We install heavy equipment in buildings without lifts, and we run and repair our own machines.
We need a battery-powered, tracked stair-climbing trolley that one person can control.

1. Carry 420 kg on level floors and on straight stairs. The operator walks on the uphill side.
2. Climb and descend flights pitched up to 35 degrees, with risers up to 190 mm, at 4 m/min or more along the flight.
3. At the top landing the load must come down gently, with no free drop over the last edge.
4. Turn round on a landing 1,500 mm square. Width at most 680 mm; length at most 1,400 mm with the platform lowered.
5. Platform at least 500 mm wide and 750 mm deep, no more than 210 mm above the floor for loading. Tall loads must be strapped upright.
6. Handle height adjustable by at least 400 mm without tools. Overall height at most 1,550 mm when stowed.
7. At least 25 fully loaded storeys of 3 m on one charge. The battery must be changed by hand.
8. Mass with battery at most 125 kg.
9. If power fails, or the operator hits a stop control, the loaded trolley stays where it is, anywhere on the stairs.
10. Roll freely by hand on level floors.
11. Protection to IP54: our crews cross wet yards and building sites.
12. Our workshop must be able to change belts, wheels and bearings with hand tools and ordinary bearing tools, using standard bearings.
13. We expect 600 machines a year across our branches. This is a middle-priced working machine; downtime matters more to us than finish.

The designer's answer:

## What 420 kg on a 35 degree flight asks

I allow 110 kg for the trolley, so the total weight is 530 × 9.81 = 5.2 kN. Gravity pulls 5.2 × sin 35° = 2.98 kN down the flight. The belts' teeth slide on their guides; at an assumed friction of 0.25 that adds 5.2 × cos 35° × 0.25 = 1.065 kN. Each belt must pull about 2.0 kN.

Stair edges lie 190 / sin 35° = 331 mm apart. At that pitch a flat ground run of 747 mm always bridges at least two. In the worst position the lower edge sits 331 mm behind the front sprocket.

## Keeping the load uphill of that edge

The trolley climbs rear first. I take a payload centre 200 mm from the load stop and 400 mm above the deck.

| Option | At the brief's limits | Result |
|---|---|---|
| Three-wheel clusters | Wheels 331 mm apart, so 191 mm radius; 5.2 kN × 0.191 m = 993 N m, and the load rises in steps | Rejected |
| Tracks | 4.05 kN × 0.0433 m = 175 N m in all, steady | Chosen |
| Deck fixed to the tracks | Payload centre 227 mm downhill of the edge | Tips |
| Deck tilted to lean 10° uphill | Payload centre 47 mm uphill | Chosen |
| Sprockets at the rear | Climbing pull passes round the nose and along the return run | Rejected |
| Sprockets at the nose | Climbing pull stays in the ground run | Chosen |

The deck hinges at the rear and opens 50°. A 35° flight plus a 13° set lean uses 48°. A speed interlock slows the tracks as the lean falls behind, and stops them at 3° of error, which preserves the 10°.

This has a price. With the payload centre 300 mm from the stop, it falls 51 mm downhill of the edge. On stairs the centre must stay within 200 mm of the stop. There is an uphill limit too: at 13°, a centre raised to 800 mm above the deck, or moved to 100 mm from the stop, falls over 90 mm uphill of the upper edge when that sits 331 mm ahead of the ground run's rear end. The trolley then tips toward the operator. Even my assumed centre, 200 mm from the stop and 400 mm up, falls 2 mm uphill of that edge. Flatter flights are worse: at 30°, 190 mm risers set the edges 190 / sin 30° = 380 mm apart, and the same centre falls 69 mm uphill of the upper edge.

So the ground run must be longer, and the lean set for each load instead of fixed at 13°. Both have to be worked out together for deep, shallow and tall loads, on flatter flights as well as at 35°, and may cost room for the casters and the landing turn.

## One rod to level the deck

On the level, a payload in the middle of the deck stands 487 mm from the hinge: 420 × 9.81 × 0.487 = 2,007 N m. The bought push rod gives 12 kN on a 180 mm lever when shut, or 2,160 N m. The remainder lifts the deck itself. I estimate 11.7 kN in use, which is tight, but the lever grows over the first 40° of opening. The self-locking screw holds without power.

Nearly all that force returns through two C45 pivot pins, 5.6 kN each. Their 20 mm journals have a root 10.5 mm from the bush's middle: 59 N m, or 75 MPa, before the notch effect of the square shoulder, which a fatigue sum must include.

## Setting the tail down on the landing

A powered arm carries two 100 mm wheels inside the base. It reaches 175 mm below the belts. Marks on the slides show when to lower it; at the far mark the gap is 232 × tan 35° = 162 mm. By then my assumed centre, leaning 13°, is 67 mm uphill of the edge; one 800 mm up passes it before the near mark. The marks must be set anew with the ground run and lean, so that the wheels touch first.

Near level, its 8 kN rod has a 99 mm lever and the wheels stand 167 mm from the pivot, so they can lift 4.7 kN; I estimate that the load asks 4.5 kN. The arm turns in self-aligning bearings, which accept welding distortion.

The same wheels and two casters under the deck's front make the trolley free-rolling. With the deck shut, the casters reach 18 mm below the belts.

## Belts and gearmotors

Each 24 V, 300 W gearmotor gives 118 N m at 17.5 rpm. On a 34-tooth sprocket of 43.3 mm pitch radius that is 2.7 kN and 4.8 m/min. The 230 N m peak makes 5.3 kN, close to the belt's 5.5 kN working pull, which its supplier must confirm.

Two units, each 212 mm long with its brake, fit end to end between cheeks 432 mm apart. The sprocket shaft's outer end runs in a bearing in the nose plate, so it isn't overhung.

The rear idler stands 198 mm above the floor, 8 mm over the highest riser, so the belt meets the first edge below the wheel's centre. Jack screws move it 6 mm either way. Idlers, rollers and nose plates share fourteen 6005 bearings.

## Pieces at 600 a year

Cut, bent and welded metal needs no press tools. Small plastic pieces with ribs and slots justify moulds.

| Pieces | Material | Process and its demands |
|---|---|---|
| Rails, beams, cheeks, deck frame | S355 | Sawn tube, laser-cut plate, welding; critical seats bored or reamed |
| Support arm | S355 | Welded, then zinc plated; the tube needs a vent |
| Guards and housings | DC01, 1.5 mm | Laser, bending or rolling, some welding |
| Decks | 5052-H32, 4 mm | Laser and bending; relief slots beside the load stop |
| Axles and pivot pins | C45 | Turned |
| Idlers, rollers | 6061-T6 | Turned from thick tube |
| Sprockets | 6061-T6 | Sliced from toothed bar, broached |
| Uprights and sliders | 6063-T6 | Extruded, so one constant section |
| Belt slides | PA6 | Milled from strip |
| Battery shells, guides, shelf | PC-ABS V0 | Moulded with draft |
| Strap-beam jaws | PA6-GF30 | Moulded, cored from both faces |
| Handle and arms | Stainless 304 | Bent tube; laser and bending |

Gearmotors, push rods, belts, casters, support wheels, cells and controller are bought.

## Backrest and battery

Two sliders telescope in the uprights. Spring plungers lock them every 70 mm over 490 mm, and one cord pulls both plungers. A clamp lever squeezes two friction joints to set the handle's angle. The strap beam clamps to the uprights.

The pack is seven groups of six cells: 25.9 V × 17.4 Ah = 451 Wh. It drops between two guides onto its plug. Its side ribs differ in height, so it enters one way round only. Behind a tall load it comes out rearward. Lifted 145 mm, its ribs clear the guides, and their lower ends stand 434 mm above the deck. Tilted 45° with its foot rearward, it then reaches 434 + 226 × sin 45° = 594 mm at the carrying loop, and passes under the strap beam at 627 mm.

## Stopping, and wiring across a moving deck

The latching stop button cuts the relay coils, the gate drive and the brake coils together, independently of the processor. Spring brakes then hold the motors. Holding the flight takes 1.49 kN × 0.0433 m / 170 = 0.38 N m at each motor, ignoring friction. The brakes' torque isn't specified yet; the order must name it.

The control box lies on the tray between the rails. Each lead has a keyed, sealed plug. Leads for the tail and deck run in a steel trough that shields them from the support wheel; the deck's then loop beside its hinge. A coiled lead follows the handle.

## Assembly and belt changes

Weld and coat the frames; fit slides, gearmotors and idlers; lay on the belts and close the nose plates. Add the support arm, tray and control box, then the deck frame, guards and knee plates. Pin the tilt rod, and finish with deck panels, backrest and battery.

For a belt change, the deck is raised and propped, since the knee plate also bears its pivot pin. The main deck panel, guards, hub cap, nose plate and knee plate then unscrew. With the jacks slackened, the belt comes off sideways over the idlers' flanges and the gearmotor stays put.

## Verdict against the brief

| Need | Verdict |
|---|---|
| 420 kg, level | Carried with its centre within 425 mm of the stop; at that limit the tilt rod has under 3% in hand, so it needs more force or a longer lever before raising the deck is tested |
| 420 kg, stairs | At 35°, downhill balance met standing still, with its centre within 200 mm of the stop and at least 200 mm above the deck; missed for deeper loads, and uphill balance missed by 2 mm for ordinary ones, and by far more for tall or shallow ones and on flatter flights with 190 mm risers; starting and braking to be tested |
| 35°, 190 mm risers | Geometry met at 35°; missed at 30°, where 2 × 380 = 760 mm exceeds the 747 mm ground run and leaves it at times on one edge, so it must be longer; grip on the first edge to be tested |
| 4 m/min | Met on the flight, 4.8; about 1.8 while pitching on or off it, and the buyer must say whether the 4 applies there |
| Gentle landing | Reach met; freedom from a drop missed with the present marks, which let the load pass the edge before the wheels touch, so they must be reset with the ground run and lean; motion to be tested |
| Landing turn | Met: 1,340 mm circle about the middle of the ground run, deck barely raised; to be worked out again for the longer ground run, and loaded turning to be tested |
| Width, length | Met: 614 mm; about 1,240 mm over casters and controller |
| Platform | Met: 570 × 850 mm, 187 mm high on its wheels |
| Strapping | Strap beam and eyes provided; strength to be tested |
| Handle, stowed height | Met: 490 mm travel; about 1,370 mm |
| 25 storeys | About 11 Wh each, so 40 by estimate; to be tested |
| Battery change | Met by hand: it lifts up and out over a clear deck, or tilts out rearward under the strap beam behind a tall load; the tilting to be tested |
| Mass | Met: 110 kg |
| Stop and hold | Provided; not shown until brake torque is specified and stair balance put right; to be tested loaded |
| Hand rolling | Four free wheels provided; raising the full load onto them and the push force to be tested |
| IP54 | Push rods, hand controller, fuse holder and battery plug still need a specified rating; to be tested |
| Workshop repair | Standard bearings and hand-tool access provided; belt change to be tested |
| 600 a year | Processes suit it |
| Middle price | Not costed; due before release |

Both push rods' small reserves and the belt's small margin at peak torque stay open. Before release the rods need more force or longer levers, and the motors a lower peak current unless the belt's supplier confirms 5.5 kN. I can't accept the stair load zone.

The model that follows still has the short ground run and the fixed lean. I won't release it until both are put right.

design.py (build123d, millimetres) builds the pieces and their assembly, and ends with product, the parts list, where each made piece names the folder of its shop programs. Its other words: bodies: what moves as one, the first standing still; joins: how the copies of a body hold; joints: a tree, each at 0 in the pose drawn; stops: copies that meet at the end of a range; loops: pins that close a linkage; couples: gears, screws, belts and cables; rolls: how it runs on the floor; cables: drawn only; order: each copy with the way it comes from, and how far; show: about six seconds of the product at work; along: threaded on before the wire is fixed; carries: the load of its use; yearly: how many are made in a year; spec: the ratings, loads, sizes and flows of such a product; drives: what moves each axis; tools: tool points with their payload. Part 1 of 5:

FILE: design.py
"""Tracked stair-climbing trolley for 420 kg, with a self-levelling deck and support wheels."""
from collections import defaultdict
from math import asin, atan2, cos, degrees, dist, pi, radians, sin, tan

from build123d import *

# x runs across (+x is the operator's left), y rearward, z up. With the deck shut, z = 0 is its top and y = 0 its load stop.

# ---- Fasteners
CLEAR = {3: 3.4, 4: 4.5, 5: 5.5, 6: 6.6, 8: 9, 10: 11.5}
PITCH = {3: 0.5, 4: 0.7, 5: 0.8, 6: 1, 8: 1.25, 10: 1.5, 12: 1.75}
CORE = {3: 2.5, 4: 3.3, 5: 4.2, 6: 5, 8: 6.8, 10: 8.5, 12: 10.2}
SINK = {4: 9, 5: 11.3, 6: 13.5, 8: 18, 10: 22.4}  # heads of ISO 10642
WASHER, HEAVY_WASHER = 1.6, 4  # ISO 7089, M6 and M8; DIN 7349 M8 and the knee's own washer, which bridge the spigots' seats
CHAMFER, PRESS, RUN = 0.5, 0.03, 0.05  # a lead-in; what a press fit is tight by; a pin's play
END_THREAD, TAPPING_PILOT, PLUG_DEEP, SOFT_FIT = 20, 2.4, 10, 0.6  # soft plugs, caps and grips are tight by SOFT_FIT
SPIGOT_L, DOWEL_D, DOWEL_L = 3, 8, 14  # what locates posts, axles and gearboxes in the cheeks
RIVET_NUT = {5: (7, 4, 10.5), 6: (9, 4.5, 12), 8: (11, 5.5, 14.5)}  # outside diameter, plain length and whole length as set

# ---- Tracks: high-torque teeth of the 8M form inside, lugs outside
TRACK_X, TRACK_W, TRACK_T = 259, 66, 5.5
TOOTH_PITCH, TOOTH_H, TOOTH_R, TOOTH_W, TRACK_TEETH = 8, 3.4, 2.5, 54, 275
RACE_W, RACE_H = TOOTH_W + 1, 3  # the row of teeth runs between the idlers' flanges and the slides' kerbs
LUG_H, LUG_ROOT, LUG_TIP, LUGS, FIRST_LUG = 9, 18, 11, 44, 30
SPROCKET_TEETH, SPROCKET_R, SPROCKET_W, SPROCKET_TIP_R, TOOTH_PLAY = 34, 42.6, 60, 0.7, 0.2  # 17 teeth are in mesh
CORD = SPROCKET_TEETH * TOOTH_PITCH / (2 * pi) - SPROCKET_R
IDLER_R, IDLER_W, IDLER_BORE, ROLLER_R = 36.5, 60, 40, 34
KNEE, PIVOT = (95, -114), (62, -25)
NOSE = (-652, KNEE[1] - IDLER_R - TOOTH_H + SPROCKET_R)
RAMP_ANGLE, RAMP_LENGTH = 40, 223
AXLE_D, BEARING_D, BEARING_W, BEARING_TIGHT, BEARING_SUNK = 25, 47, 12, 0.02, 3  # bearing 6005, in an N7 seat so deep that its circlip lies inside the wheel
SHAFT_D, SEAT_D, CLIP_AT, KNEE_SPIGOT_D = AXLE_D - 0.02, BEARING_D - BEARING_TIGHT, IDLER_W / 2 - BEARING_SUNK, 16
CLIP_D, CLIP_T, CLIP_GROOVE = 23.9, 1.2, 1.3  # circlip DIN 471 25
KEY_W, KEY_H, KEY_L, KEY_SUNK = 8, 7, 50, 4  # key DIN 6885 A
KEYWAY_TO = AXLE_D / 2 + KEY_H - KEY_SUNK + 0.3

# ---- Base frame
RAIL_W, RAIL_H, RAIL_WALL = 70, 30, 5  # the wall gives an M5 screw its thread
RAIL_IN, RAIL_OUT = TRACK_X - RAIL_W / 2, TRACK_X + RAIL_W / 2
RAIL_UNDER, RAIL_GAP, RAIL_FRONT = 19, 41, -578  # under, and short of, the knee axle
RAIL_BOTTOM = KNEE[1] - RAIL_UNDER
RAIL_TOP = RAIL_BOTTOM + RAIL_H
RAMP_END = 148
PLATE_T, NOSE_PLATE_T, NOSE_R, NOSE_TAIL = 8, 10, 44, 94
CHEEK_IN = RAIL_IN - PLATE_T
KNEE_TOP_R, KNEE_R, KNEE_FRONT, KNEE_TIP, KNEE_THROAT_R, KNEE_WASHER_D = 21, 35, 29, (64, -11), 10, 44
KNEE_DOWEL_D, KNEE_DOWEL_L, KNEE_DOWEL_DEEP, KNEE_DOWEL_Y, KNEE_DOWEL_ALONG = 6, 10, 4.5, 42, 50  # they tie the knee plate to the rail and the ramp rail
POST_D, POST_SPIGOT_D, POST_BACK, POST_RISE = 16, 12, 62, 23  # the posts behind the nose plate's screws
POSTS = [(NOSE[0] + POST_BACK, NOSE[1] + k * POST_RISE) for k in (1, -1)]
NYLON_W, NYLON_PLAY, NOSE_BLOCK_TIP = RAIL_W - 1, 0.5, 34  # the nose block, between cheek and plate
BEARING_SEAT, NOSE_WINDOW, NOSE_EDGE = 8, 44, 1.5
CAP_D, CAP_T, SHIM_D, SHIM_T = 40, 5, 31, 1
HOUSING_R, HOUSING_TILT, HOUSING_TOP, HOUSING_BOTTOM, HOUSING_HALF = 44, 3.5, 112, 143, 222
CHANNEL_AT, CHANNEL_LEG, CHANNEL_T, CABLE_WAY_X, CABLE_WAY_D = 78, 32, 3, (167, -110), 30
HOUSING_SCREWS, HOUSING_SCREW_AT = (-170, 0, 170), 99
BRACKET_T, BRACKET_FRONT, BRACKET_BACK, BRACKET_TOP = 12, -284, -55, -72
BRACKET_IN = RAIL_IN - BRACKET_T
BEAM_AT, BEAM_W, BEAM_H, BEAM_WALL = (-90, -95), 50, 30, 5
BEAM_TOP = BEAM_AT[1] + BEAM_H / 2
TAIL_BEAM_AT, TAIL_BEAM, TAIL_BEAM_WALL = (122, -10), 40, 5  # along and above the ramp
TENSION_W, TENSION_H, TENSION_T, JACK_X, JACK_D, JACK_BOSS_D, JACK_BOSS_L = 96, 44, 10, 39, 12, 18, 13
JACK_HEX, JACK_HEX_AT, JACK_NECK, JACK_NECK_D = 14, 32, 2.5, 13.8
JACK_TRAVEL, JACK_THREAD, JACK_TIP, JACK_SPIGOT, JACK_SET_SCREW = 6, 29, 8, 20, 5  # the top idler can be set by the travel either way
JACK_SEAT_D, JACK_SEAT_DEEP, JACK_HOLE = JACK_HEX + 1, 2, JACK_D + 1  # the axle's spot faces, and the plate's holes
JACK_FOOT = RAMP_END + 1 + JACK_TRAVEL
JACK_L = RAMP_LENGTH - AXLE_D / 2 + JACK_SEAT_DEEP - JACK_FOOT
SOLE_T, LIP_T, LIP_H, SOLE_NECK, SOLE_GAP, SOLE_LEAD, SOLE_SUNK = 17, 3, 9, -556, 37, 3, 3
SOLE_BACK, RAMP_SOLE_L = KNEE[0] - SOLE_GAP, RAMP_END - 2 - SOLE_GAP
LIP, RAMP_LIP = (-516, 22), (33, RAMP_SOLE_L)
SOLE_SCREWS, RAMP_SOLE_SCREWS = (-545, -355, -165, 25), (25, 86)
LANDING_MARK, TICK_D, TICK_DEEP = (-315, -175), 5, 0.4

# ---- Guards and covers
SKIN, SKIN_BEND, SEAM, SEAM_LEAN = 1.5, 1.5, 1.5, 12
GUARD_TOP, GUARD_FRONT, GUARD_INNER = -27, -673, -63
TAB_Y, TAB_Z, TAB_W, TAB_FOOT, STAY_SPREAD = (-520, -28, 10), -115, 26, -123, 30
RAMP_TAB = (83, -1)
HOOD = [(19, GUARD_TOP), (29, 4, 15), (257, 99, 60), (283, 93)]
TAIL_R, TAIL_AT, TAIL_SPREAD, TAIL_TOP = 35, 222, 12.5, 127
HUMP_HALF, HUMP_BACK, HUMP_BROW, HUMP_SLOPE, HUMP_BEND = 148, 28, 24, 37, 20
PORT_X, PORT_AT, PORT_D = 90, 20, 16  # the hand controller's socket in the hump
TRAY_T, TRAY_FRONT, TRAY_BACK, TRAY_FLOOR, TRAY_LIP = 2, -505, -287, -148, 22
TRAY_SCREWS = {-480: 5, -340: 6, -305: 6}  # y and thread
TRAY_NOTCH_X, TRAY_NOTCH_H = (-97, 27), 9  # the lip is lower where the tilt rod lies when shut

# ---- Gearmotors
GEARBOX_D, GEARBOX_L, MOTOR_D, MOTOR_L, BRAKE_D, BRAKE_L, GEAR_RATIO = 82, 90, 80, 100, 76, 22, 170
COLLAR_D, FLANGE_R, FLANGE_ANGLES, FLANGE_DOWEL_ANGLES, GEAR_SPIGOT_D = 30, 30, (0, 55, 125, 235, 305), (90, 270), 40
GEAR_SPIGOT_L = DOWEL_L - PLATE_T
SHAFT_SHOULDER = TRACK_X - SPROCKET_W / 2 - CHEEK_IN
SHAFT_END = SHAFT_SHOULDER + SPROCKET_W + SHIM_T + BEARING_W - 0.5

# ---- Push rods and support arm
DECK_OPEN, DECK_RANGE = 17, 50
# The foot lies low and forward: shut, the rod has a lever of 180, and lifts the payload from the middle of the whole deck
TILT_FOOT, TILT_HEAD, TILT_TUBE, TILT_CASE, TILT_CASE_T = (-200, -132), (-555, -21), 45, (32, 70), 64
ARM_PIVOT, ARM_DOWN, ARM_RANGE = (-125, -131), 68, 85
# Where the wheels meet the floor the rod has a lever of 99 and gives 790 N m; the rated load on the tail asks 750 at most
ARM_ELBOW, ARM_END, ARM_LEVER = (100, -4), (165, 28), (124, -11)
ARM_TUBE, ARM_TUBE_WALL, ARM_VENT_X, ARM_VENT_D, FORK_T, FORK_R, FORK_BRIDGE = 35, 4, -30, 6, 5, 13, 30
WHEEL_X, WHEEL_D, WHEEL_W, WHEEL_AXLE, SLEEVE_D = 161, 100, 42, 12, 20
FORK_GAP = WHEEL_W + 2
SUPPORT_FOOT_AT = (178, 42)  # along and above the ramp
PIN_D, PIN_PLAY, EYE_W, EYE_R, LUG_R, LUG_GAP = 16, 0.25, 26, 15, 16, 27  # the play takes up what a pair of lugs moves in welding
PIN_HEAD_D, PIN_HEAD_T, PIN_GRIP, PIN_GROOVE_D, PIN_GROOVE_W, PIN_END = 22, 4, LUG_GAP + 2 * PLATE_T + 0.8, 12, 1.35, 4  # E-clip DIN 6799 12
JOURNAL_D, BUSH_D, BUSH_L, BUSH_FLANGE_D, BUSH_FLANGE_T, BUSH_TIGHT = 20, 24, 20, 28, 2, 0.05  # flanged bush 20 x 24 x 20, r7 in H7
PIVOT_LUG_T, BUSH_SEAT, PIVOT_FLOAT = 25, BUSH_L - BUSH_FLANGE_T + 0.5, 0.5  # the seat is blind: no tool reaches the socket behind the lug
BALL_BORE, BALL_D, BALL_L, BALL_SEAT_D, BALL_SEAT_L = 17, 25, 14, 30, 10  # spherical plain bearing GE 17, in an N7 seat
BLOCK_R, BLOCK_T, BLOCK_SHOULDER, BLOCK_BORE, BLOCK_SCREW = 21, 12, 2.5, 27, 31
BALL_X = BRACKET_IN - BLOCK_SHOULDER - BALL_SEAT_L / 2
ARM_HALF, ARM_FLOAT, JOURNAL_COLLAR_D, JOURNAL_COLLAR_T, JOURNAL_LAND_D, JOURNAL_PLUG = 189.5, 0.3, 42, 5, 20, 50
JOURNAL_LAND, JOURNAL_L, JOURNAL_PLUG_D = BALL_X - BALL_L / 2 - ARM_FLOAT - ARM_HALF, BRACKET_IN - 1 - ARM_HALF, ARM_TUBE - 2 * ARM_TUBE_WALL - 0.2
TILT_ROD_D, TILT_SHOWS, TILT_MOTOR_X, TILT_MOTOR_D = 30, 26, -62, 60
SUPPORT_ROD_D, SUPPORT_SHOWS, SUPPORT_TUBE = 26, 17, (50, 40)
SUPPORT_GEAR, SUPPORT_CASE_W, SUPPORT_CASE_L, SUPPORT_MOTOR_D, SUPPORT_MOTOR_L = (4, 39), 64, 44, 56, 104  # the gear lies so far over the rod's line, and from the foot's pin
TILT_FORCE, SUPPORT_FORCE = 12000, 8000
TILT_SEAT, SUPPORT_SEAT, ROD_SPEED = TILT_CASE[1], SUPPORT_GEAR[1] + 2, 7  # where a rod's bore begins, past its gears; mm/s at its rated force

# ---- Deck
DECK_W, DECK_T, DECK_BEND, DECK_EDGE, DECK_SEAM, DECK_FRONT = 570, 4, 5, 20, -629, -853
STOP_Y, STOP_H, STOP_W, STOP_R = 1, 96, 564, 50
TUBE, TUBE_WALL, SIDE_X = 30, 3.2, 197
TUBE_Z, FRONT_ARM_X = -DECK_T - TUBE / 2, SIDE_X - TUBE - WASHER  # washers, chosen to suit, fill the gap to the side tubes
DECK_SCREWS, FRONT_SCREW, DECK_HOLE, FRONT_BOLTS, FRONT_BOLT_HOLE = (-385, -104), -755, 8, (-703, -655), 8.4
ROD_BEAM_W, SIDE_FRONT, FRONT_TUBE_L = 60, -718, 420
ROD_BEAM_Y = TILT_HEAD[0] - 20 - ROD_BEAM_W / 2
FRONT_ARM_END = ROD_BEAM_Y - ROD_BEAM_W / 2 - 8
CASTER_Y, CASTER_BOLT_X, CASTER_BOLT_Y, CASTER_PLATE = -798, 34, 40, (112, 100, 5)
CASTER_X = FRONT_ARM_X - CASTER_BOLT_X
CASTER_TRAIL, CASTER_DROP, CASTER_D, CASTER_W = 27, 101, 104, 50
TUBE_SCREW_Y = -12  # a spare fixing point under each side tube, closed by its screw
SENSOR_X, SENSOR_SCREW = 70, 19

# ---- Backrest
UPRIGHT_X, UPRIGHT_Y, UPRIGHT_W, UPRIGHT_D, UPRIGHT_FOOT, UPRIGHT_TOP = 168, 33.5, 30, 45, -30, 823
SLIDER_W, SLIDER_D, SLIDER_WALL, SLIDER_FOOT, SLIDER_TOP, SLIDE_PLAY = 20, 39, 2, 138, 989, 0.3
GROOVE_W, GROOVE_DEEP, RIB_H, SPACER = 12, 5, 2, (11.5, 8.5)
UPRIGHT_IN, SLIDER_IN, SLIDER_OUT = UPRIGHT_X - UPRIGHT_W / 2, UPRIGHT_X - SLIDER_W / 2, UPRIGHT_X + SLIDER_W / 2
SOCKET_W, SOCKET_D, SOCKET_WALL, SOCKET_TOP, SOCKET_BOLT = 35, 50, 2.2, 80, 60
SOCKET_FRONT, SOCKET_OUT = UPRIGHT_Y - SOCKET_D / 2, UPRIGHT_X + SOCKET_W / 2
PIVOT_LUG_OUT = SOCKET_OUT + PIVOT_LUG_T
PIVOT_PIN_L = RAIL_OUT - PIVOT_LUG_OUT - BUSH_FLANGE_T - PIVOT_FLOAT + BUSH_L
RUNG_H, RUNG_D, RUNGS, TOP_RUNG = 20, 30, (167, 732), 843
CORNER_LEG, CORNER_T, CORNER_SCREW, CORNER_PORT = 50, 9, 41, 13
PLUNGER_D, PLUNGER_PITCH, PLUNGER_THREAD, PLUNGER_RING = 10, 1, 9, 28  # its nose reaches into the slider's groove
PLUNGER_Z, PLUNGER_STROKE, NOTCH_D, NOTCH_PITCH, NOTCHES, OVERRUN = 692, 8, 6.2, 70, 8, 4  # the pin stands 7 deep in its notch
SLIDE_TRAVEL = NOTCH_PITCH * (NOTCHES - 1)
STOP_SCREW_Z, STOP_PIN_D, STOP_PIN_L, STOP_REACH = 646, 5, 16, 2.7  # pin and screw lie below the plunger, so the pin never passes it
STOP_PIN_Z = STOP_SCREW_Z - (6 + STOP_PIN_D) / 2 - SLIDE_TRAVEL - OVERRUN
COLLAR_T, GIB_Z, GIB_Y, EYE_Z = 2, 810, 12, 866
END_CAP_H, END_CAP_WALL, END_CAP_TOP = 29, 1.2, 2
PULL_CORD, SLEEVE_CORD, SLEEVE_HALF = 1.5, 8, 103
STRAP_Z, STRAP_Y, STRAP_H, STRAP_D, STRAP_L, BEAM_END_T, EYE_THREAD = 646, 71, 38, 16, 400, 2, 14
JAW_L, JAW_H, JAW_T, JAW_GAP, JAW_SCREW_Y, JAW_SCREW_Z, JAW_FIX_Z, JAW_FIX_D = 56, 34, 11, 0.3, 25, 9.5, 13, 3.8
JAW_PILOT, SADDLE_T = (2.9, 17), STRAP_Y - UPRIGHT_Y - UPRIGHT_D / 2 - 0.1
JAW_X = [UPRIGHT_X + k * (UPRIGHT_W / 2 + JAW_GAP) for k in (1, -1)]

# ---- Handle
HANDLE_PIVOT, HANDLE_UP, HANDLE_RANGE = (92, 915), 34, (-100, 50)
HANDLE_D, HANDLE_WALL, HANDLE_FROM, HANDLE_REACH, HANDLE_BEND, HANDLE_BOLTS = 25, 1.5, 20, 173, 55, (42, 68, 94)
HANDLE_PLATE_T, HANDLE_SCREWS, DISC_D, DISC_T, LINING_T, HANDLE_ARM_T = 8, (893, 939), 64, 10, 2, 4
HANDLE_ARM_IN = SLIDER_OUT + HANDLE_PLATE_T + DISC_T + LINING_T
HANDLE_X = HANDLE_ARM_IN + HANDLE_ARM_T + HANDLE_D / 2
DISC_SCREW, DISC_SCREW_ANGLES, DISC_SLOT_R, DISC_SLOT_W, SWING_PIN_D, LINING_BORE = 23, (150, 210), 22, 8.8, 8, 30
TIE_D, TIE_HOLE, TIE_THREAD, TIE_IN_NUT, TIE_IN_LEVER, CLAMP_WASHER_T, CLAMP_TURN = 8, 8.2, 20, 9, 12, 2, 180
TIE_HALF = HANDLE_ARM_IN + HANDLE_ARM_T + CLAMP_WASHER_T
LEVER_SPACER = 8  # lifts the lever's arm clear of the handle's tube
TIE_L = 2 * TIE_HALF + TIE_IN_NUT + LEVER_SPACER + TIE_IN_LEVER
INSERT_D, INSERT_L = HANDLE_D - 2 * HANDLE_WALL - 0.3, HANDLE_BOLTS[-1] + 10 - HANDLE_FROM
CROSSBAR_D, CROSSBAR_WALL, GRIP_L, GRIP_WALL = 22, 2, 254, 3
CONTROLLER_X, CLIP_W, CLIP_SCREW = -25, 18, 23

# ---- Battery
PACK_W, PACK_H, PACK_HALF, PACK_R, PACK_WALL, PACK_Y, PACK_Z = 268, 192, 37.5, 20, 2.5, 56.5, 354
PACK_SCREWS = [*((x, 82) for x in (-118, 0, 118)), *((x, -80) for x in (-118, -46, 46, 118)), (0, -83)]
LOOP_HALF, LOOP_SCREW, PACK_RIB_L, PACK_RIB_T, PACK_RIB_POINT, FRONT_FLOOR, BACK_FLOOR = 9, (0, 140), 130, 2.5, 14, 3, 9  # ribs and screw wells
FRONT_RIB, BACK_RIB = 8, 4  # the two shells' ribs differ in height, so the pack goes in one way round only
TONGUE_T, TONGUE_H, TONGUE_PLAY, WEEP_X, WEEP_W = 1.1, 2.5, 0.15, -82, 3  # the shells' lap joint, and a drain in their floor
SWITCH_X, PLUG_X, PLUG_W, PLUG_D, CHARGE_X = -90, 82, 30, 14, 90
PACK_WINDOWS = [(SWITCH_X, 1, 19.2, 12.9), (PLUG_X, -1, PLUG_W + 0.2, PLUG_D + 0.2), (CHARGE_X, 1, 12.2, 12.2)]
PLUG_PINS, PLUG_LEAD, CHARGE_BORE = ((-8, 6), (8, 5)), 1.2, 6  # x and diameter of each pin; the taper on pins and sockets
CELL_PITCH, CELL_COLUMNS, CELL_ROWS, CELL_D, CELL_L = 19.5, 7, 6, 18.4, 65  # 18650 cells
STRIP_W, STRIP_T, STRIP_TAB, BUS_W, BUS_T = 8, 0.3, 67, 6, 1.5
STRIP_L = (CELL_ROWS - 1) * CELL_PITCH + STRIP_W
CELLS_W, CELLS_H = CELL_PITCH * CELL_COLUMNS + 3, CELL_PITCH * CELL_ROWS + 3
GUIDE_FRONT, GUIDE_BACK, GUIDE_T, GUIDE_SCREWS = 14, 70, 18, (297, 420)
GUIDE_Z, GUIDE_PITCH = sum(GUIDE_SCREWS) / 2, GUIDE_SCREWS[1] - GUIDE_SCREWS[0]
GUIDE_L = GUIDE_PITCH + 16
PACK_FREE = GUIDE_Z + GUIDE_L / 2 - (PACK_Z - PACK_RIB_L / 2)
GUIDE_THREAD, GUIDE_CORE, GUIDE_PLAY, GUIDE_FLARE, GUIDE_FLARE_L = 11, 13.5, 0.5, 3, 10
BAR_H, BAR_T, BAR_SCREW_X, BAR_SCREW_Z, BAR_PILOT = 36, 3, 146, 10, 8
SHELF_H, SHELF_BACK, SHELF_WALL, SHELF_SCREW, FUSE_X = 24, 96, 3, 246, 10
SHELF_BOSS, SHELF_BOSS_Y, SHELF_LUG, EAR_T, BEZEL = 7, 17, 7, 2, 1
SHELF_TOP = PACK_Z - PACK_H / 2
DRAFT = 1  # on the moulded pieces

# ---- Control box
BOX_AT, BOX_W, BOX_L, BOX_H, BOX_T, BOX_FLANGE = (137, -411), 130, 178, 66, 3, 14
BOX_FLOOR, BOX_FLOOR_T, RIM_T, RIM_OPENING = TRAY_FLOOR + TRAY_T, 8, 6, (122, 160)
GASKET_T, LID_GAP, LID_SPACER_D = 3, 2, 8  # the foam is squeezed by a third
LID_SCREWS = [(i * (BOX_W + BOX_FLANGE) / 2, k * (BOX_L + BOX_FLANGE) / 2) for i in (1, 0, -1) for k in (1, 0, -1) if i or k]
BOX_SCREWS = [(i * (BOX_W + BOX_FLANGE) / 2, k * 50) for i in (1, -1) for k in (1, -1)]
BOARD_W, BOARD_L, BOARD_T, STANDOFF, STANDOFF_STUD, STANDOFF_THREAD, STANDOFF_CORE = 120, 156, 1.6, 6, 4, 4.5, 6
BOARD_SCREWS, BOARD_Z = [(i * 54, k * 73) for i in (1, -1) for k in (1, -1)], BOX_FLOOR_T + STANDOFF
HEAT_PAD, HEAT_PAD_Y = (36, 22, 7), 42  # one under each bridge
# Every lead ends in a plug on the box's wall, each keyed differently: its place, and the way that it looks
WALL_SOCKETS = {"left": (30, -BOX_L / 2, -90), "right": (-30, -BOX_L / 2, -90), "controller": (-42, BOX_L / 2, 90), "battery": (0, BOX_L / 2, 90), "support": (42, BOX_L / 2, 90),
                "tilt": (-BOX_W / 2, 57, 180), "sensor": (-BOX_W / 2, -45, 180)}
WALL_Z, WALL_THREAD, POWER_THREAD, WALL_PITCH, WALL_PLAY, WALL_NOSE, WALL_TAIL, WALL_NUT_T, WALL_GRIP = 38, 20, 24, 1.5, 0.5, 14, 13, 5, 8
WALL_PLUG_L, ELBOW_AT, ELBOW_L, SEAL_CORD, SEAL_GROOVE = 32, 21, 28, 1.5, (2, 1.15)  # the O-ring's groove: width and depth
BOARD_PLUGS = {"left": (30, -60), "right": (-30, -60), "left brake": (14, -68), "right brake": (-14, -68), "tilt": (-36, 57), "support": (36, 57), "potentiometer": (36, 66),
               "controller": (-36, 66), "sensor": (-42, -71), "buzzer": (-10, 29), "plus": (-8, 54), "minus": (8, 54)}
BRIDGES = {name: (BOARD_PLUGS[name][0], k * HEAT_PAD_Y) for name, k in (("left", -1), ("right", -1), ("tilt", 1), ("support", 1))}
BUZZER_AT, BUZZER_HOLE = (-5, -5), 16.5

# ---- Wiring from the tilt beam to the tail: one loom, which lies in a trough on the left cheek, outside the support wheel's bay
LEADS = {"sensor": (212, 4), "plus": (157, 6), "minus": (82, 6), "support": (-6, 7), "controller": (267, 6)}  # each lead's angle round the loom, and its diameter
LOOM_D, PAIR_D, LEAD_GRIP = 16, LEADS["support"][1] + LEADS["sensor"][1], 0.6  # a clip's lining is so much smaller than what it holds
CLEAT_W, CLEAT_WALL, CLEAT_TAB, CLEAT_REACH = 14, 2.3, 2, 6  # the reach is from the loop to its screw
CLEAT_R, SMALL_CLEAT_R = ((d - LEAD_GRIP) / 2 + CLEAT_WALL for d in (LOOM_D, PAIR_D))
TROUGH, TROUGH_WALL, TROUGH_END = 25, 3, 100
LOOM_Z, FRONT_CLEAT_X, REAR_CLEAT_Y, SMALL_CLEAT_X = BEAM_TOP + CLEAT_R, BRACKET_IN - CLEAT_R - 0.5, 112, 135
LEAD_CLIP_X, LEAD_CLIP_T = (120, 128), 4.5  # where the battery's two leads pass the lower rung

LOW = (Align.CENTER, Align.CENTER, Align.MIN)
HIGH = (Align.CENTER, Align.CENTER, Align.MAX)
X, Y, Z = Vector(1, 0, 0), Vector(0, 1, 0), Vector(0, 0, 1)


# ================================================================ sketching aids
def turned(point, angle, about=(0, 0)):
    """A point turned in its plane, from an origin at about."""
    c, s = cos(radians(angle)), sin(radians(angle))
    return (about[0] + point[0] * c - point[1] * s, about[1] + point[0] * s + point[1] * c, *point[2:])


def ramp(along, above, *radius):
    """A place on the rear ramp, measured from the knee axle."""
    return turned((along, above, *radius), RAMP_ANGLE, KNEE)


def nose(back, above, *radius):
    """A place in the nose housing, measured from the sprocket."""
    return turned((back, above, *radius), HOUSING_TILT, NOSE)


def tangent(a, b):
    """The straight from circle a to circle b, each (x, y, r) and passed on its left if r is negative: both ends and the heading."""
    heading = atan2(b[1] - a[1], b[0] - a[0]) - asin((b[2] - a[2]) / dist(a[:2], b[:2]))
    return *((c[0] + c[2] * sin(heading), c[1] - c[2] * cos(heading)) for c in (a, b)), heading


def circles(corners):
    """Corners (x, y) or (x, y, fillet radius) as the circles that a line through them wraps."""
    found = []
    for a, b, c in zip(corners[-1:] + corners[:-1], corners, corners[1:] + corners[:1]):
        if len(b) == 2:
            found.append((*b, 0))
            continue
        heading = atan2(b[1] - a[1], b[0] - a[0])
        turn = (atan2(c[1] - b[1], c[0] - b[0]) - heading + pi) % (2 * pi) - pi
        r = b[2] if turn > 0 else -b[2]
        found.append(turned((-r * tan(turn / 2), r, r), degrees(heading), b))
    return found


def wrap(rounds):
    """The face inside a band that is laid anticlockwise round circles (x, y, r); r = 0 is a corner."""
    runs = [tangent(a, b) for a, b in zip(rounds, rounds[1:] + rounds[:1])]
    with BuildSketch() as face:
        with BuildLine():
            for (start, end, heading), following in zip(runs, runs[1:] + runs[:1]):
                Line(start, end)
                if dist(end, following[0]) > 1e-6:
                    TangentArc(end, following[0], tangent=(cos(heading), sin(heading)))
        make_face()
    return face.sketch


def outline(*corners):
    """A polygon; a third number rounds that corner."""
    return wrap(circles(list(corners)))


def strip(rounds, thickness):
    """The section of a sheet that runs round circles, with its metal on the left."""
    first, last = tangent(*rounds[:2])[2], tangent(*rounds[-2:])[2]
    ends = [turned((0, thickness, 0), degrees(heading), end) for end, heading in ((rounds[-1], last), (rounds[0], first))]
    return wrap([*rounds, ends[0], *((x, y, thickness - r) for x, y, r in rounds[-2:0:-1]), ends[1]])


def slab(sketch, plane, start, end, mode=Mode.ADD, taper=0):
    """Extrudes a sketch on a plane, from start to end along the plane's normal."""
    extrude(plane.offset(start) * sketch, amount=abs(end - start), dir=plane.z_dir * (1 if end > start else -1), mode=mode, taper=taper)


def block(xs, ys, zs, mode=Mode.ADD):
    """A box between two values on each axis."""
    with Locations(Vector(*(sum(span) / 2 for span in (xs, ys, zs)))):
        Box(*(abs(span[1] - span[0]) for span in (xs, ys, zs)), mode=mode)


def boss(at, along, d, length, mode=Mode.ADD, taper=0):
    """A cylinder from a point; taper narrows it by so many degrees a side."""
    with Locations(Plane(at, z_dir=along)):
        if taper:
            Cone(d / 2, d / 2 - length * tan(radians(taper)), length, align=LOW, mode=mode)
        else:
            Cylinder(d / 2, length, align=LOW, mode=mode)


def hole(at, along, d, depth, sink=0):
    """A hole from a point, with a 90 degree countersink of diameter sink."""
    boss(at, along, d, depth, Mode.SUBTRACT)
    if sink:
        boss(at, along, sink, (sink - d) / 2, Mode.SUBTRACT, 45)


def tapped(at, along, d, depth):
    """A blind thread, with its core hole four pitches deeper."""
    hole(at, along, d, depth, d + 2 * CHAMFER)
    hole(at, along, CORE[d], depth + 4 * PITCH[d])
    with Locations(Plane(at, z_dir=along).offset(depth + 4 * PITCH[d])):
        Cone(CORE[d] / 2, 0, CORE[d] / 2 / tan(radians(59)), align=LOW, mode=Mode.SUBTRACT)


def rivet_seat(at, along, d, wall):
    """The hole for a rivet nut whose head lies flush."""
    hole(at, along, RIVET_NUT[d][0], wall, RIVET_NUT[d][0] + 2 * CHAMFER)


def holes(d, *places):
    """Through holes along z."""
    with Locations(*places):
        Hole(d / 2)


def spin(*half):
    """Revolves a half section of (r, z) about z."""
    revolve(Plane.XZ * outline(*half), Axis.Z)


def rounded(w, h, r, at=(0, 0)):
    with BuildSketch() as face:
        with Locations(at):
            RectangleRounded(w, h, r)
    return face.sketch


def box_section(w, h, wall, at=(0, 0)):
    """A hollow section; its corners are one millimetre round inside."""
    return rounded(w, h, wall + 1, at).cut(rounded(w - 2 * wall, h - 2 * wall, 1, at))


def ring(outside, inside, length, align=LOW):
    with BuildPart() as part:
        Cylinder(outside / 2, length, align=align)
        Hole(inside / 2)
    return part.part


def mirrored(piece, plane=Plane.YZ):
    with BuildPart() as part:
        add(piece)
        mirror(about=plane, mode=Mode.REPLACE)
    return part.part


ALONG_Y = Plane.ZX  # sketch x is z, sketch y is x
ALONG_X = Plane((0, 0, 0), x_dir=Z, z_dir=X)
SIDE = Plane.YZ
TOP_IDLER, SUPPORT_FOOT = ramp(RAMP_LENGTH, 0), ramp(*SUPPORT_FOOT_AT)


# ================================================================ tracks
def track_rounds(above):
    """The three wheels and the roller as a layer of the belt sees them, so far outside the roots of its teeth."""
    idler = IDLER_R + TOOTH_H + above
    return [(*NOSE, SPROCKET_R + above), (*KNEE, idler), (*TOP_IDLER, idler), (*PIVOT, above - ROLLER_R - LUG_H - TRACK_T)]


def track_places(count, first=0):
    """Evenly spaced places along the belt's cords with their headings, from under the sprocket rearward."""
    wheels = track_rounds(CORD)
    runs = [tangent(a, b) for a, b in zip(wheels, wheels[1:] + wheels[:1])]
    legs = []
    for (start, end, heading), following, wheel in zip(runs, runs[1:] + runs[:1], wheels[1:] + wheels[:1]):
        way = 1 if wheel[2] > 0 else -1
        legs += [(dist(start, end), (*start, 0), heading), ((way * (following[2] - heading)) % (2 * pi) * abs(wheel[2]), wheel, heading)]
    pitch, places = sum(leg[0] for leg in legs) / count, []
    for k in range(count):
        left = first + k * pitch
        for length, (x, y, r), heading in legs:
            if left < length:
                angle = degrees(heading + (left / r if r else 0))
                places.append((turned((0, -r) if r else (left, 0), angle, (x, y)), angle))
                break
            left -= length
    return places


LUG_TOP = CORD - TRACK_T - LUG_H
LUG_PLACES = track_places(LUGS, FIRST_LUG)


def make_track():
    """Endless belt of non-marking rubber, as its maker winds and cures it on a toothed drum, with aramid cords on the pitch line. Its teeth are faced with nylon fabric, which slides on the kerbed slides."""
    flank = (LUG_ROOT - LUG_TIP) / 2 / LUG_H
    lug = outline((-LUG_TIP / 2, LUG_TOP), (LUG_TIP / 2, LUG_TOP), (LUG_ROOT / 2 + 2 * flank, CORD - TRACK_T + 2), (-LUG_ROOT / 2 - 2 * flank, CORD - TRACK_T + 2))
    band = wrap(track_rounds(TRACK_T)).cut(wrap(track_rounds(0)))
    with BuildPart() as part:
        with BuildSketch():
            add(band)
            with Locations(*(Location(at, angle) for at, angle in LUG_PLACES)):
                add(lug)
        extrude(amount=TRACK_W / 2, both=True)
        with BuildSketch(Plane.XY.offset(-TOOTH_W / 2)):
            with Locations(*(Location(turned((0, CORD), angle, at), angle) for at, angle in track_places(TRACK_TEETH))):
                SlotOverall(2 * TOOTH_H, 2 * TOOTH_R, rotation=90)
        extrude(amount=TOOTH_W)
    return part.part


def sprocket_section():
    """Pulley bar for 8M teeth, with a gap at -y."""
    with BuildSketch() as section:
        Circle(SPROCKET_R)
        with PolarLocations(SPROCKET_R, SPROCKET_TEETH, start_angle=-90):
            SlotOverall(2 * (TOOTH_H + TOOTH_PLAY), 2 * (TOOTH_R + TOOTH_PLAY), mode=Mode.SUBTRACT)
        fillet(section.vertices().filter_by(lambda v: Vector(v).length > SPROCKET_R - 0.01), SPROCKET_TIP_R)
        with PolarLocations(26, 6, start_angle=30):
            Circle(6, mode=Mode.SUBTRACT)
    return section.sketch


def make_sprocket():
    with BuildPart() as part:
        extrude(sprocket_section(), amount=SPROCKET_W)
        hole((0, 0, 0), Z, AXLE_D, SPROCKET_W, AXLE_D + 2 * CHAMFER)
        block((0, KEYWAY_TO), (-KEY_W / 2, KEY_W / 2), (0, SPROCKET_W), Mode.SUBTRACT)
    return part.part


def wheel(rim, *tread):
    """A wheel with a seat for a bearing on each side."""
    side = IDLER_W / 2
    spin((0, -side), (rim - CHAMFER, -side), (rim, CHAMFER - side), *tread, (rim, side - CHAMFER), (rim - CHAMFER, side), (0, side))
    Hole(IDLER_BORE / 2)
    for way in (1, -1):
        hole(Z * way * side, -Z * way, SEAT_D, BEARING_W + BEARING_SUNK, SEAT_D + 2 * CHAMFER)


def make_idler():
    """Its two flanges guide the row of teeth."""
    rim, race = IDLER_R + RACE_H, RACE_W / 2
    with BuildPart() as part:
        wheel(rim, (rim, -race), (IDLER_R, -race), (IDLER_R, race), (rim, race))
    return part.part


def make_roller():
    """Holds the return run down at the knee. It turns on the deck's pivot pin, and rolls on the lugs."""
    with BuildPart() as part:
        wheel(ROLLER_R)
    return part.part


NOSE_BLOCK_HOLES = [(POST_BACK, k * POST_RISE) for k in (1, -1)]


def nose_block_outline():
    sole, back, top = RAIL_BOTTOM - SOLE_T - NOSE[1], RAIL_FRONT - 1 - NOSE[0], POST_D / 2 + 2.5
    return wrap([(NOSE_BLOCK_TIP, sole + 2.5, 2.5), (back - 3, sole + 3, 3), (POST_BACK, POST_RISE, top), (0, 0, -SPROCKET_R - 2)])


def make_nose_block():
    """Sits on the nose posts, and backs the belt between the sprocket and the slide."""
    with BuildPart() as part:
        extrude(nose_block_outline(), amount=NYLON_W)
        holes(POST_D + NYLON_PLAY, *NOSE_BLOCK_HOLES)
    return part.part


def axle(start, end):
    """A wheel's axle, with a circlip groove outside each bearing; z = 0 is the track's middle."""
    r = SHAFT_D / 2
    spin((0, start), (r - CHAMFER, start), (r, start + CHAMFER), (r, end - CHAMFER), (r - CHAMFER, end), (0, end))
    for z in (CLIP_AT, -CLIP_AT - CLIP_GROOVE):
        revolve(Plane.XZ * outline((CLIP_D / 2, z), (AXLE_D, z), (AXLE_D, z + CLIP_GROOVE), (CLIP_D / 2, z + CLIP_GROOVE)), Axis.Z, mode=Mode.SUBTRACT)


def make_knee_axle():
    """Its spigot, at -z, enters the cheek."""
    end, r = -RAIL_W / 2 - SPIGOT_L, (KNEE_SPIGOT_D - RUN) / 2
    with BuildPart() as part:
        axle(-RAIL_W / 2, RAIL_W / 2)
        spin((0, end), (r - CHAMFER, end), (r, end + CHAMFER), (r, 0), (0, 0))
        tapped(Z * RAIL_W / 2, -Z, 10, END_THREAD)
        tapped(Z * end, Z, 10, END_THREAD)
    return part.part


def make_knee_washer():
    return ring(KNEE_WASHER_D, CLEAR[10], HEAVY_WASHER)


def make_tension_axle():
    with BuildPart() as part:
        axle(-TENSION_W / 2, TENSION_W / 2)
        for way in (1, -1):
            hole((-AXLE_D / 2, 0, way * JACK_X), X, JACK_TIP, AXLE_D)
            hole((-AXLE_D / 2, 0, way * JACK_X), X, JACK_SEAT_D, JACK_SEAT_DEEP)
            hole(Z * way * TENSION_W / 2, -Z * way, 5, TENSION_W / 2 - JACK_X)
    return part.part


def make_jack_screw():
    """Turned by a spanner on its hexagon, it lifts the tension axle on its shoulder."""
    r, neck, tip, top = JACK_D / 2, JACK_NECK_D / 2, JACK_TIP / 2 - RUN, JACK_L + JACK_SPIGOT
    with BuildPart() as part:
        spin((0, 0), (r - 1, 0), (r, 1), (r, JACK_HEX_AT), (neck, JACK_HEX_AT), (neck, JACK_L), (tip, JACK_L), (tip, top - CHAMFER), (tip - CHAMFER, top), (0, top))
        hexagon(JACK_HEX, JACK_HEX_AT, JACK_L - JACK_NECK)
    return part.part


def make_pivot_pin():
    """Borne by the cheek and the knee plate, with the roller between them; it carries the deck on its inner end, at -z."""
    j, top = (JOURNAL_D - RUN) / 2, RAIL_W / 2
    end = top - PIVOT_PIN_L
    with BuildPart() as part:
        axle(end + BUSH_L, top)
        spin((0, end), (j - 1, end), (j, end + 1), (j, 0), (0, 0))
        tapped(Z * top, -Z, 10, END_THREAD)
    return part.part


def make_nose_post():
    """Its spigots line the nose plate's bearing up with the gearbox's seat in the cheek."""
    r, side, end = (POST_SPIGOT_D - PRESS) / 2, RAIL_W / 2, RAIL_W / 2 + SPIGOT_L
    half = [(POST_D / 2, side), (r, side), (r, end - CHAMFER), (r - CHAMFER, end), (0, end)]
    with BuildPart() as part:
        spin(*((x, -z) for x, z in half[::-1]), *half)
        for way in (1, -1):
            tapped(Z * way * end, -Z * way, 8, END_THREAD)
    return part.part


def make_hub_cap():
    with BuildPart() as part:
        spin((0, 0), (SHIM_D / 2, 0), (SHIM_D / 2, 1), (CAP_D / 2, 1), (CAP_D / 2, CAP_T - CHAMFER), (CAP_D / 2 - CHAMFER, CAP_T), (0, CAP_T))
        hole(Z * CAP_T, -Z, CLEAR[6], CAP_T, SINK[6])
    return part.part


def make_shim():
    return ring(SHIM_D, AXLE_D + 0.3, SHIM_T)


def nose_plate_outline():
    return wrap([(0, 0, NOSE_R), (NOSE_TAIL - 8, 8 - NOSE_R, 8), (NOSE_TAIL - 8, NOSE_R - 8, 8)])


def make_nose_plate():
    with BuildPart() as part:
        extrude(nose_plate_outline(), amount=NOSE_PLATE_T)
        chamfer(part.edges().group_by(Axis.Z)[-1], NOSE_EDGE)
        Hole(NOSE_WINDOW / 2)
        hole((0, 0, 0), Z, SEAT_D, BEARING_SEAT, SEAT_D + 2 * CHAMFER)
        for way in (1, -1):
            hole((POST_BACK, way * POST_RISE, NOSE_PLATE_T), -Z, CLEAR[8], NOSE_PLATE_T, SINK[8])
            hole((POST_BACK, way * POST_RISE, 0), Z, POST_SPIGOT_D, SPIGOT_L + 0.5)
    return part.part


KNEE_DOWEL_Z, KNEE_PLATE_HOLE = RAIL_H / 2 - RAIL_UNDER, (KNEE_DOWEL_D + 0.1, KNEE_DOWEL_DEEP + 0.5)
KNEE_DOWELS = [(KNEE_DOWEL_Y, KNEE[1] + KNEE_DOWEL_Z), ramp(KNEE_DOWEL_ALONG, KNEE_DOWEL_Z)]


def make_knee_plate_left():
    """The outer bearer of the pivot pin and the knee axle. Two blind holes take the dowels in the rails."""
    notch, foot = KNEE[0] - SOLE_GAP + 2, KNEE[1] - KNEE_R
    with BuildPart() as part:
        extrude(wrap([(*PIVOT, KNEE_TOP_R), (KNEE_FRONT, RAIL_BOTTOM + 1, 0), (notch, RAIL_BOTTOM + 1, 0), (notch, foot, 0), (*KNEE, KNEE_R), ramp(SOLE_GAP - 2, -KNEE_R, 0),
                      ramp(SOLE_GAP - 2, 1 - RAIL_UNDER, 0), ramp(KNEE_TIP[0], 1 - RAIL_UNDER, 0), ramp(*KNEE_TIP, 0)]), amount=PLATE_T)
        for at in (KNEE, PIVOT):
            hole((*at, PLATE_T), -Z, CLEAR[10], PLATE_T, SINK[10])
        for at in KNEE_DOWELS:
            hole((*at, 0), Z, *KNEE_PLATE_HOLE)
    return part.part


def make_knee_plate_right():
    return mirrored(make_knee_plate_left(), Plane.XY.offset(PLATE_T / 2))


def sole_plan(start, end, neck=None):
    """A slide's outline. Ahead of its neck it is narrowed, and passes inside the nose plate."""
    inner, outer, narrow = -RAIL_W / 2, RAIL_W / 2 + LIP_T, RAIL_W / 2 - NYLON_PLAY
    front = [(narrow, start), (narrow, neck, 7), (outer, neck + 2 * LIP_T)] if neck else [(outer, start)]
    return outline((inner, start), *front, (outer, end), (inner, end))


def sole(plan, lip, screws):
    """A nylon slide under a rail, with a kerb on each side of the belt's teeth and a lip up the rail's outer side; z = 0 lies on the rail."""
    under, lead, box = -SOLE_T - RACE_H, SOLE_LEAD + RACE_H, plan.bounding_box()
    slab(plan, Plane.XY, 0, under)
    for end, way in ((box.min.Y, 1), (box.max.Y, -1)):
        slab(outline(*[(end, under), (end + way * lead, under), (end, under + lead)][::way]), SIDE, -RAIL_W, RAIL_W, Mode.SUBTRACT)
    block((-RACE_W / 2, RACE_W / 2), (box.min.Y, box.max.Y), (under, -SOLE_T), Mode.SUBTRACT)
    block((RAIL_W / 2, RAIL_W / 2 + LIP_T), lip, (0, LIP_H))
    for y in screws:
        hole((0, y, -SOLE_T), Z, CLEAR[5], SOLE_T, SINK[5] + 2 * SOLE_SUNK)


SLIDE, RAMP_SLIDE = (sole_plan(RAIL_FRONT, SOLE_BACK, SOLE_NECK), LIP, SOLE_SCREWS), (sole_plan(0, RAMP_SOLE_L), RAMP_LIP, RAMP_SOLE_SCREWS)


def make_slide_left():
    """Two ticks show the operator where the top stair edge calls for the support wheels."""
    with BuildPart() as part:
        sole(*SLIDE)
        holes(TICK_D, *((RAIL_W / 2 + LIP_T + TICK_D / 2 - TICK_DEEP, y) for y in LANDING_MARK))
    return part.part


def make_slide_right():
    return mirrored(make_slide_left())


def make_ramp_slide_left():
    with BuildPart() as part:
        sole(*RAMP_SLIDE)
    return part.part


def make_ramp_slide_right():
    return mirrored(make_ramp_slide_left())


# ================================================================ base frame
FLANGE_HOLES = [turned((FLANGE_R, 0), angle) for angle in FLANGE_ANGLES]
FLANGE_DOWELS = [turned((FLANGE_R, 0), angle) for angle in FLANGE_DOWEL_ANGLES]
KNEE_THROAT = (KNEE_FRONT - 3, GUARD_INNER + KNEE_THROAT_R)
FRONT_CLEAT_SCREW, REAR_CLEAT_SCREW = FRONT_CLEAT_X - CLEAT_R - CLEAT_REACH, (REAR_CLEAT_Y, LOOM_Z + CLEAT_R + CLEAT_REACH)
SMALL_CLEAT_SCREW = 9  # under the middle of the tail beam's front
BLOCK_HOLES = [(ARM_PIVOT[0] + k * BLOCK_SCREW, ARM_PIVOT[1]) for k in (1, -1)]
CHEEK_TIP = (TAIL_BEAM_AT[0] + TAIL_BEAM / 2 + 3, TAIL_BEAM_AT[1] + TAIL_BEAM / 2 + 5)


def make_rail_left():
    with BuildPart() as part:
        slab(box_section(RAIL_H, RAIL_W, RAIL_WALL, (RAIL_BOTTOM + RAIL_H / 2, 0)), ALONG_Y, RAIL_FRONT, KNEE[0] - RAIL_GAP)
        for y in TAB_Y:
            hole((RAIL_W / 2, y, TAB_Z), -X, 5, RAIL_WALL)
        for y, d in ((TAB_Y[0], 5), *TRAY_SCREWS.items()):
            hole((-RAIL_W / 2, y, TAB_Z), X, d, RAIL_WALL)
        hole((RAIL_W / 2, *KNEE_DOWELS[0]), -X, KNEE_DOWEL_D - PRESS, RAIL_WALL)
        for y in SOLE_SCREWS:
            hole((0, y, RAIL_BOTTOM), Z, 5, RAIL_WALL)
    return part.part


def make_rail_right():
    return mirrored(make_rail_left())

def make_ramp_rail():
    with BuildPart() as part:
        slab(box_section(RAIL_H, RAIL_W, RAIL_WALL, (RAIL_H / 2 - RAIL_UNDER, 0)), ALONG_Y, RAIL_GAP, RAMP_END)
        hole((RAIL_W / 2, *RAMP_TAB), -X, 5, RAIL_W)
        hole((RAIL_W / 2, KNEE_DOWEL_ALONG, KNEE_DOWEL_Z), -X, KNEE_DOWEL_D - PRESS, RAIL_W)
        for y in RAMP_SOLE_SCREWS:
            hole((0, SOLE_GAP + y, -RAIL_UNDER), Z, 5, RAIL_WALL)
    return part.part


def make_knee_cheek():
    """It laps the rail for 109, is welded along both edges of the lap, and butts on the beam bracket. The guards' inner legs stand over it."""
    under, top = TAIL_BEAM / 2 - TAIL_BEAM_AT[1] - 0.5, GUARD_INNER - 0.5
    with BuildPart() as part:
        extrude(wrap([(*PIVOT, KNEE_TOP_R), (*KNEE_THROAT, -KNEE_THROAT_R - 0.5), (BRACKET_BACK + 18, top, 0), (BRACKET_BACK, BRACKET_TOP - 5, 0), (BRACKET_BACK, RAIL_BOTTOM, 0), (KNEE_FRONT, RAIL_BOTTOM, 0),
                      (*KNEE, under), ramp(CHEEK_TIP[0], -under, 0), ramp(*CHEEK_TIP, 0)]), amount=PLATE_T)
        holes(AXLE_D, PIVOT)
        holes(KNEE_SPIGOT_D, KNEE)
        holes(5, REAR_CLEAT_SCREW)
    return part.part


def make_nose_cheek(seat=GEAR_SPIGOT_D):
    """The gearmotor's shaft goes in through the slot at its front, and its spigot then into the seat. Two dowels take its torque."""
    tail, slot, r = HOUSING_TOP + 2, COLLAR_D + 1, HOUSING_R - SKIN - 0.5
    with BuildPart() as part:
        extrude(wrap([(*NOSE, r), nose(tail, -r, 0), nose(tail, r - 4, 0), nose(40, r - 0.5, 0)]), amount=PLATE_T)
        block((NOSE[0] - NOSE_R, NOSE[0]), (NOSE[1] - slot / 2, NOSE[1] + slot / 2), (0, PLATE_T), Mode.SUBTRACT)
        holes(seat, NOSE)
        holes(CLEAR[6], *((NOSE[0] + y, NOSE[1] + z) for y, z in FLANGE_HOLES))
        holes(DOWEL_D - PRESS, *((NOSE[0] + y, NOSE[1] + z) for y, z in FLANGE_DOWELS))
        holes(POST_SPIGOT_D, *POSTS)
    return part.part


def make_beam_bracket():
    """Lifts the tilt rod's beam above the rails, and carries the support arm's bearing."""
    foot = ARM_PIVOT[1] - 16
    with BuildPart() as part:
        extrude(outline((BRACKET_FRONT, RAIL_BOTTOM + 4, 5), (-200, RAIL_BOTTOM + 4, 20), (-175, foot, 10), (BRACKET_BACK, foot, 10), (BRACKET_BACK, BRACKET_TOP, 5), (-165, BRACKET_TOP, 20),
                        (-245, RAIL_TOP - 4, 20), (BRACKET_FRONT, RAIL_TOP - 4, 5)), amount=BRACKET_T)
        holes(8, *BLOCK_HOLES)
    return part.part


def make_tilt_beam():
    with BuildPart() as part:
        slab(box_section(BEAM_W, BEAM_H, BEAM_WALL), SIDE, -BRACKET_IN, BRACKET_IN)
        hole((FRONT_CLEAT_SCREW, 0, BEAM_H / 2), -Z, 5, BEAM_WALL)
    return part.part


def make_tail_beam():
    with BuildPart() as part:
        slab(box_section(TAIL_BEAM, TAIL_BEAM, TAIL_BEAM_WALL), SIDE, -CHEEK_IN, CHEEK_IN)
        for x in HOUSING_SCREWS:
            hole((x, 0, -TAIL_BEAM / 2), Z, 5, TAIL_BEAM_WALL)
        hole((SMALL_CLEAT_X, -TAIL_BEAM / 2, -SMALL_CLEAT_SCREW), Y, 5, TAIL_BEAM_WALL)
    return part.part


def make_cable_trough():
    """An angle whose one leg is the loom's floor, and butts on the cheek; the other shields it from the support wheel. The origin is its heel."""
    with BuildPart() as part:
        slab(outline((0, 0), (TROUGH, 0), (TROUGH, TROUGH_WALL), (TROUGH_WALL, TROUGH_WALL), (TROUGH_WALL, TROUGH), (0, TROUGH)), ALONG_Y, BRACKET_BACK, TROUGH_END)
    return part.part


def make_nose_channel():
    half, tip, bend = HOUSING_R - SKIN, CHANNEL_AT + CHANNEL_LEG, 2 * CHANNEL_T
    with BuildPart() as part:
        slab(strip(circles([(tip, half), (CHANNEL_AT, half, bend), (CHANNEL_AT, -half, bend), (tip, -half)]), CHANNEL_T), SIDE, -CHEEK_IN, CHEEK_IN)
        for x in CABLE_WAY_X:
            hole((x, CHANNEL_AT, 0), Y, CABLE_WAY_D, CHANNEL_T)
        for x in HOUSING_SCREWS:
            rivet_seat((x, HOUSING_SCREW_AT, -half), Z, 5, CHANNEL_T)
    return part.part


def make_tension_plate():
    with BuildPart() as part:
        extrude(rounded(TENSION_W, TENSION_H, 4), amount=TENSION_T)
        holes(JACK_HOLE, (JACK_X, 0), (-JACK_X, 0))
    return part.part


def make_tension_boss():
    """The jack screw's nut; the plate under it has room for the screw's tail."""
    return ring(JACK_BOSS_D, JACK_D, JACK_BOSS_L)


def lug(eye, *foot):
    """A plate for a push rod's pin, standing on the corners in foot. A pair is reamed first, and welded on a gauge pin."""
    with BuildPart() as part:
        extrude(wrap([(*eye, LUG_R), *((*corner, 0)[:3] for corner in foot)]), amount=PLATE_T)
        holes(PIN_D, eye)
    return part.part


def make_tilt_foot_lug():
    """It sits on the beam's top and front, and reaches down over the support arm's tube, behind the swing of the rod's gear case."""
    (y, z), front, back = TILT_FOOT, BEAM_AT[0] - BEAM_W / 2, BEAM_AT[0] + BEAM_W / 2 - BEAM_WALL - 1
    return lug(TILT_FOOT, (y + 38, z - 4, 8), (*ARM_PIVOT, -26), (front, BEAM_TOP - BEAM_H + BEAM_WALL + 1), (front, BEAM_TOP), (back, BEAM_TOP), (back, BEAM_TOP + 6), (y + 58, BEAM_TOP - 2, 20), (y + 20, z + 42, -10))


def make_support_foot_lug():
    """Its front is hollowed for the swing of the rod's gear case."""
    along, above = (v + TAIL_BEAM / 2 for v in TAIL_BEAM_AT)
    return lug(SUPPORT_FOOT, ramp(along + 3, above + 20, -19), ramp(along, above - 1), ramp(along, above - TAIL_BEAM + 4), ramp(along + 30, above - TAIL_BEAM + 4), ramp(along + 50, above + 2, 15))


def make_tilt_head_lug():
    y = ROD_BEAM_Y + ROD_BEAM_W / 2
    return lug(TILT_HEAD, (y, TUBE_Z + TUBE / 2 - 3), (y, TUBE_Z - TUBE / 2), (y - 30, TUBE_Z - TUBE / 2), (y - 30, TUBE_Z - TUBE / 2 - 8))


def make_rod_pin():
    r, head = (PIN_D - PIN_PLAY) / 2, PIN_HEAD_D / 2
    groove, end = -PIN_GRIP - PIN_GROOVE_W, -PIN_GRIP - PIN_GROOVE_W - PIN_END
    with BuildPart() as part:
        spin((0, end), (r - 1, end), (r, end + 1), (r, groove), (PIN_GROOVE_D / 2, groove), (PIN_GROOVE_D / 2, -PIN_GRIP), (r, -PIN_GRIP), (r, 0), (head, 0),
             (head, PIN_HEAD_T - CHAMFER), (head - CHAMFER, PIN_HEAD_T), (0, PIN_HEAD_T))
    return part.part


# ================================================================ guards and covers
def guard_seam(z):
    """y of the slanted seam between the long guard and the ramp guard."""
    return HOOD[0][0] + (z - GUARD_TOP) * tan(radians(SEAM_LEAN))


def guard_end(z):
    return guard_seam(z) - SEAM, z


def tab(y):
    return [(y - TAB_W / 2, RAIL_TOP), (y - TAB_W / 2, TAB_FOOT, 3), (y + TAB_W / 2, TAB_FOOT, 3), (y + TAB_W / 2, RAIL_TOP)]


def make_guard_left():
    half, bend, neck = RAIL_W / 2 + SKIN, SKIN + SKIN_BEND, GUARD_TOP - 2 * (SKIN + SKIN_BEND)
    end, over_plate, behind_plate = guard_end(neck)[0], NOSE[1] + NOSE_R + 1.5, NOSE[0] + NOSE_TAIL + 1.5
    front = [(end, GUARD_TOP + 1), (GUARD_FRONT, GUARD_TOP + 1), (GUARD_FRONT, neck), (GUARD_FRONT + 16, over_plate)]
    outer = outline(*front, (behind_plate, over_plate, 9), (behind_plate, RAIL_TOP), *tab(TAB_Y[0]), *tab(TAB_Y[1]), guard_end(RAIL_TOP), (end, neck))
    inner = outline(*front, (GUARD_FRONT + 60, GUARD_INNER), guard_end(GUARD_INNER), (end, neck))
    with BuildPart() as blank:
        slab(outer, SIDE, 0, half)
        slab(inner, SIDE, -half, 0)
    with BuildPart() as part:
        slab(strip(circles([(half, TAB_FOOT), (half, GUARD_TOP, bend), (-half, GUARD_TOP, bend), (-half, TAB_FOOT)]), SKIN), Plane.XZ, -end, -GUARD_FRONT)
        add(blank.part, mode=Mode.INTERSECT)
        for y in TAB_Y[:2]:
            hole((half, y, TAB_Z), -X, CLEAR[5], SKIN)
    return part.part


def make_guard_right():
    return mirrored(make_guard_left())


def make_front_stay():
    # Welded under the guard's inner leg, which is kept short for the press brake
    y = TAB_Y[0]
    with BuildPart() as part:
        extrude(outline((y - TAB_W / 2, GUARD_INNER), *tab(y)[1:], (y + STAY_SPREAD, GUARD_INNER)), amount=SKIN)
        holes(CLEAR[5], (y, TAB_Z))
    return part.part


def make_ramp_guard_top():
    with BuildPart() as part:
        extrude(strip(circles(HOOD[::-1]), SKIN), amount=RAIL_W)
    return part.part


def ramp_guard_side(foot, lower_edge, *screws):
    """A side of the ramp guard: it follows the top, and clears the deck's pivot and the tensioner."""
    with BuildPart() as part:
        extrude(wrap([*circles(HOOD[::-1]), *foot, (*PIVOT, -KNEE_TOP_R - 2), *lower_edge,
                      ramp(RAMP_END - 2, TENSION_H / 2 + 6, 0), ramp(RAMP_LENGTH - 5, TENSION_H / 2 - 14, -20), ramp(RAMP_LENGTH + 20, 18, 0)]), amount=SKIN)
        if screws:
            holes(CLEAR[5], *screws)
    return part.part


def make_ramp_guard_outside():
    y, top, along = TAB_Y[2] + TAB_W / 2, RAIL_H - RAIL_UNDER, RAMP_TAB[0] + 10
    return ramp_guard_side([(guard_seam(TAB_FOOT), TAB_FOOT, 0), (y, TAB_FOOT, 0), (y, RAIL_TOP, 0), (KNEE_FRONT + 1, RAIL_TOP, 0)],
                           [ramp(KNEE_TIP[0] + 3, -8, 0), ramp(along, -8, 0), ramp(along, top, 0), ramp(RAMP_END - 2, top, 0)], (TAB_Y[2], TAB_Z), ramp(*RAMP_TAB))


def make_ramp_guard_inside():
    return ramp_guard_side([(guard_seam(GUARD_INNER), GUARD_INNER, 0), (*KNEE_THROAT, KNEE_THROAT_R)], [ramp(CHEEK_TIP[0] - 6, CHEEK_TIP[1] + 8, 0)])
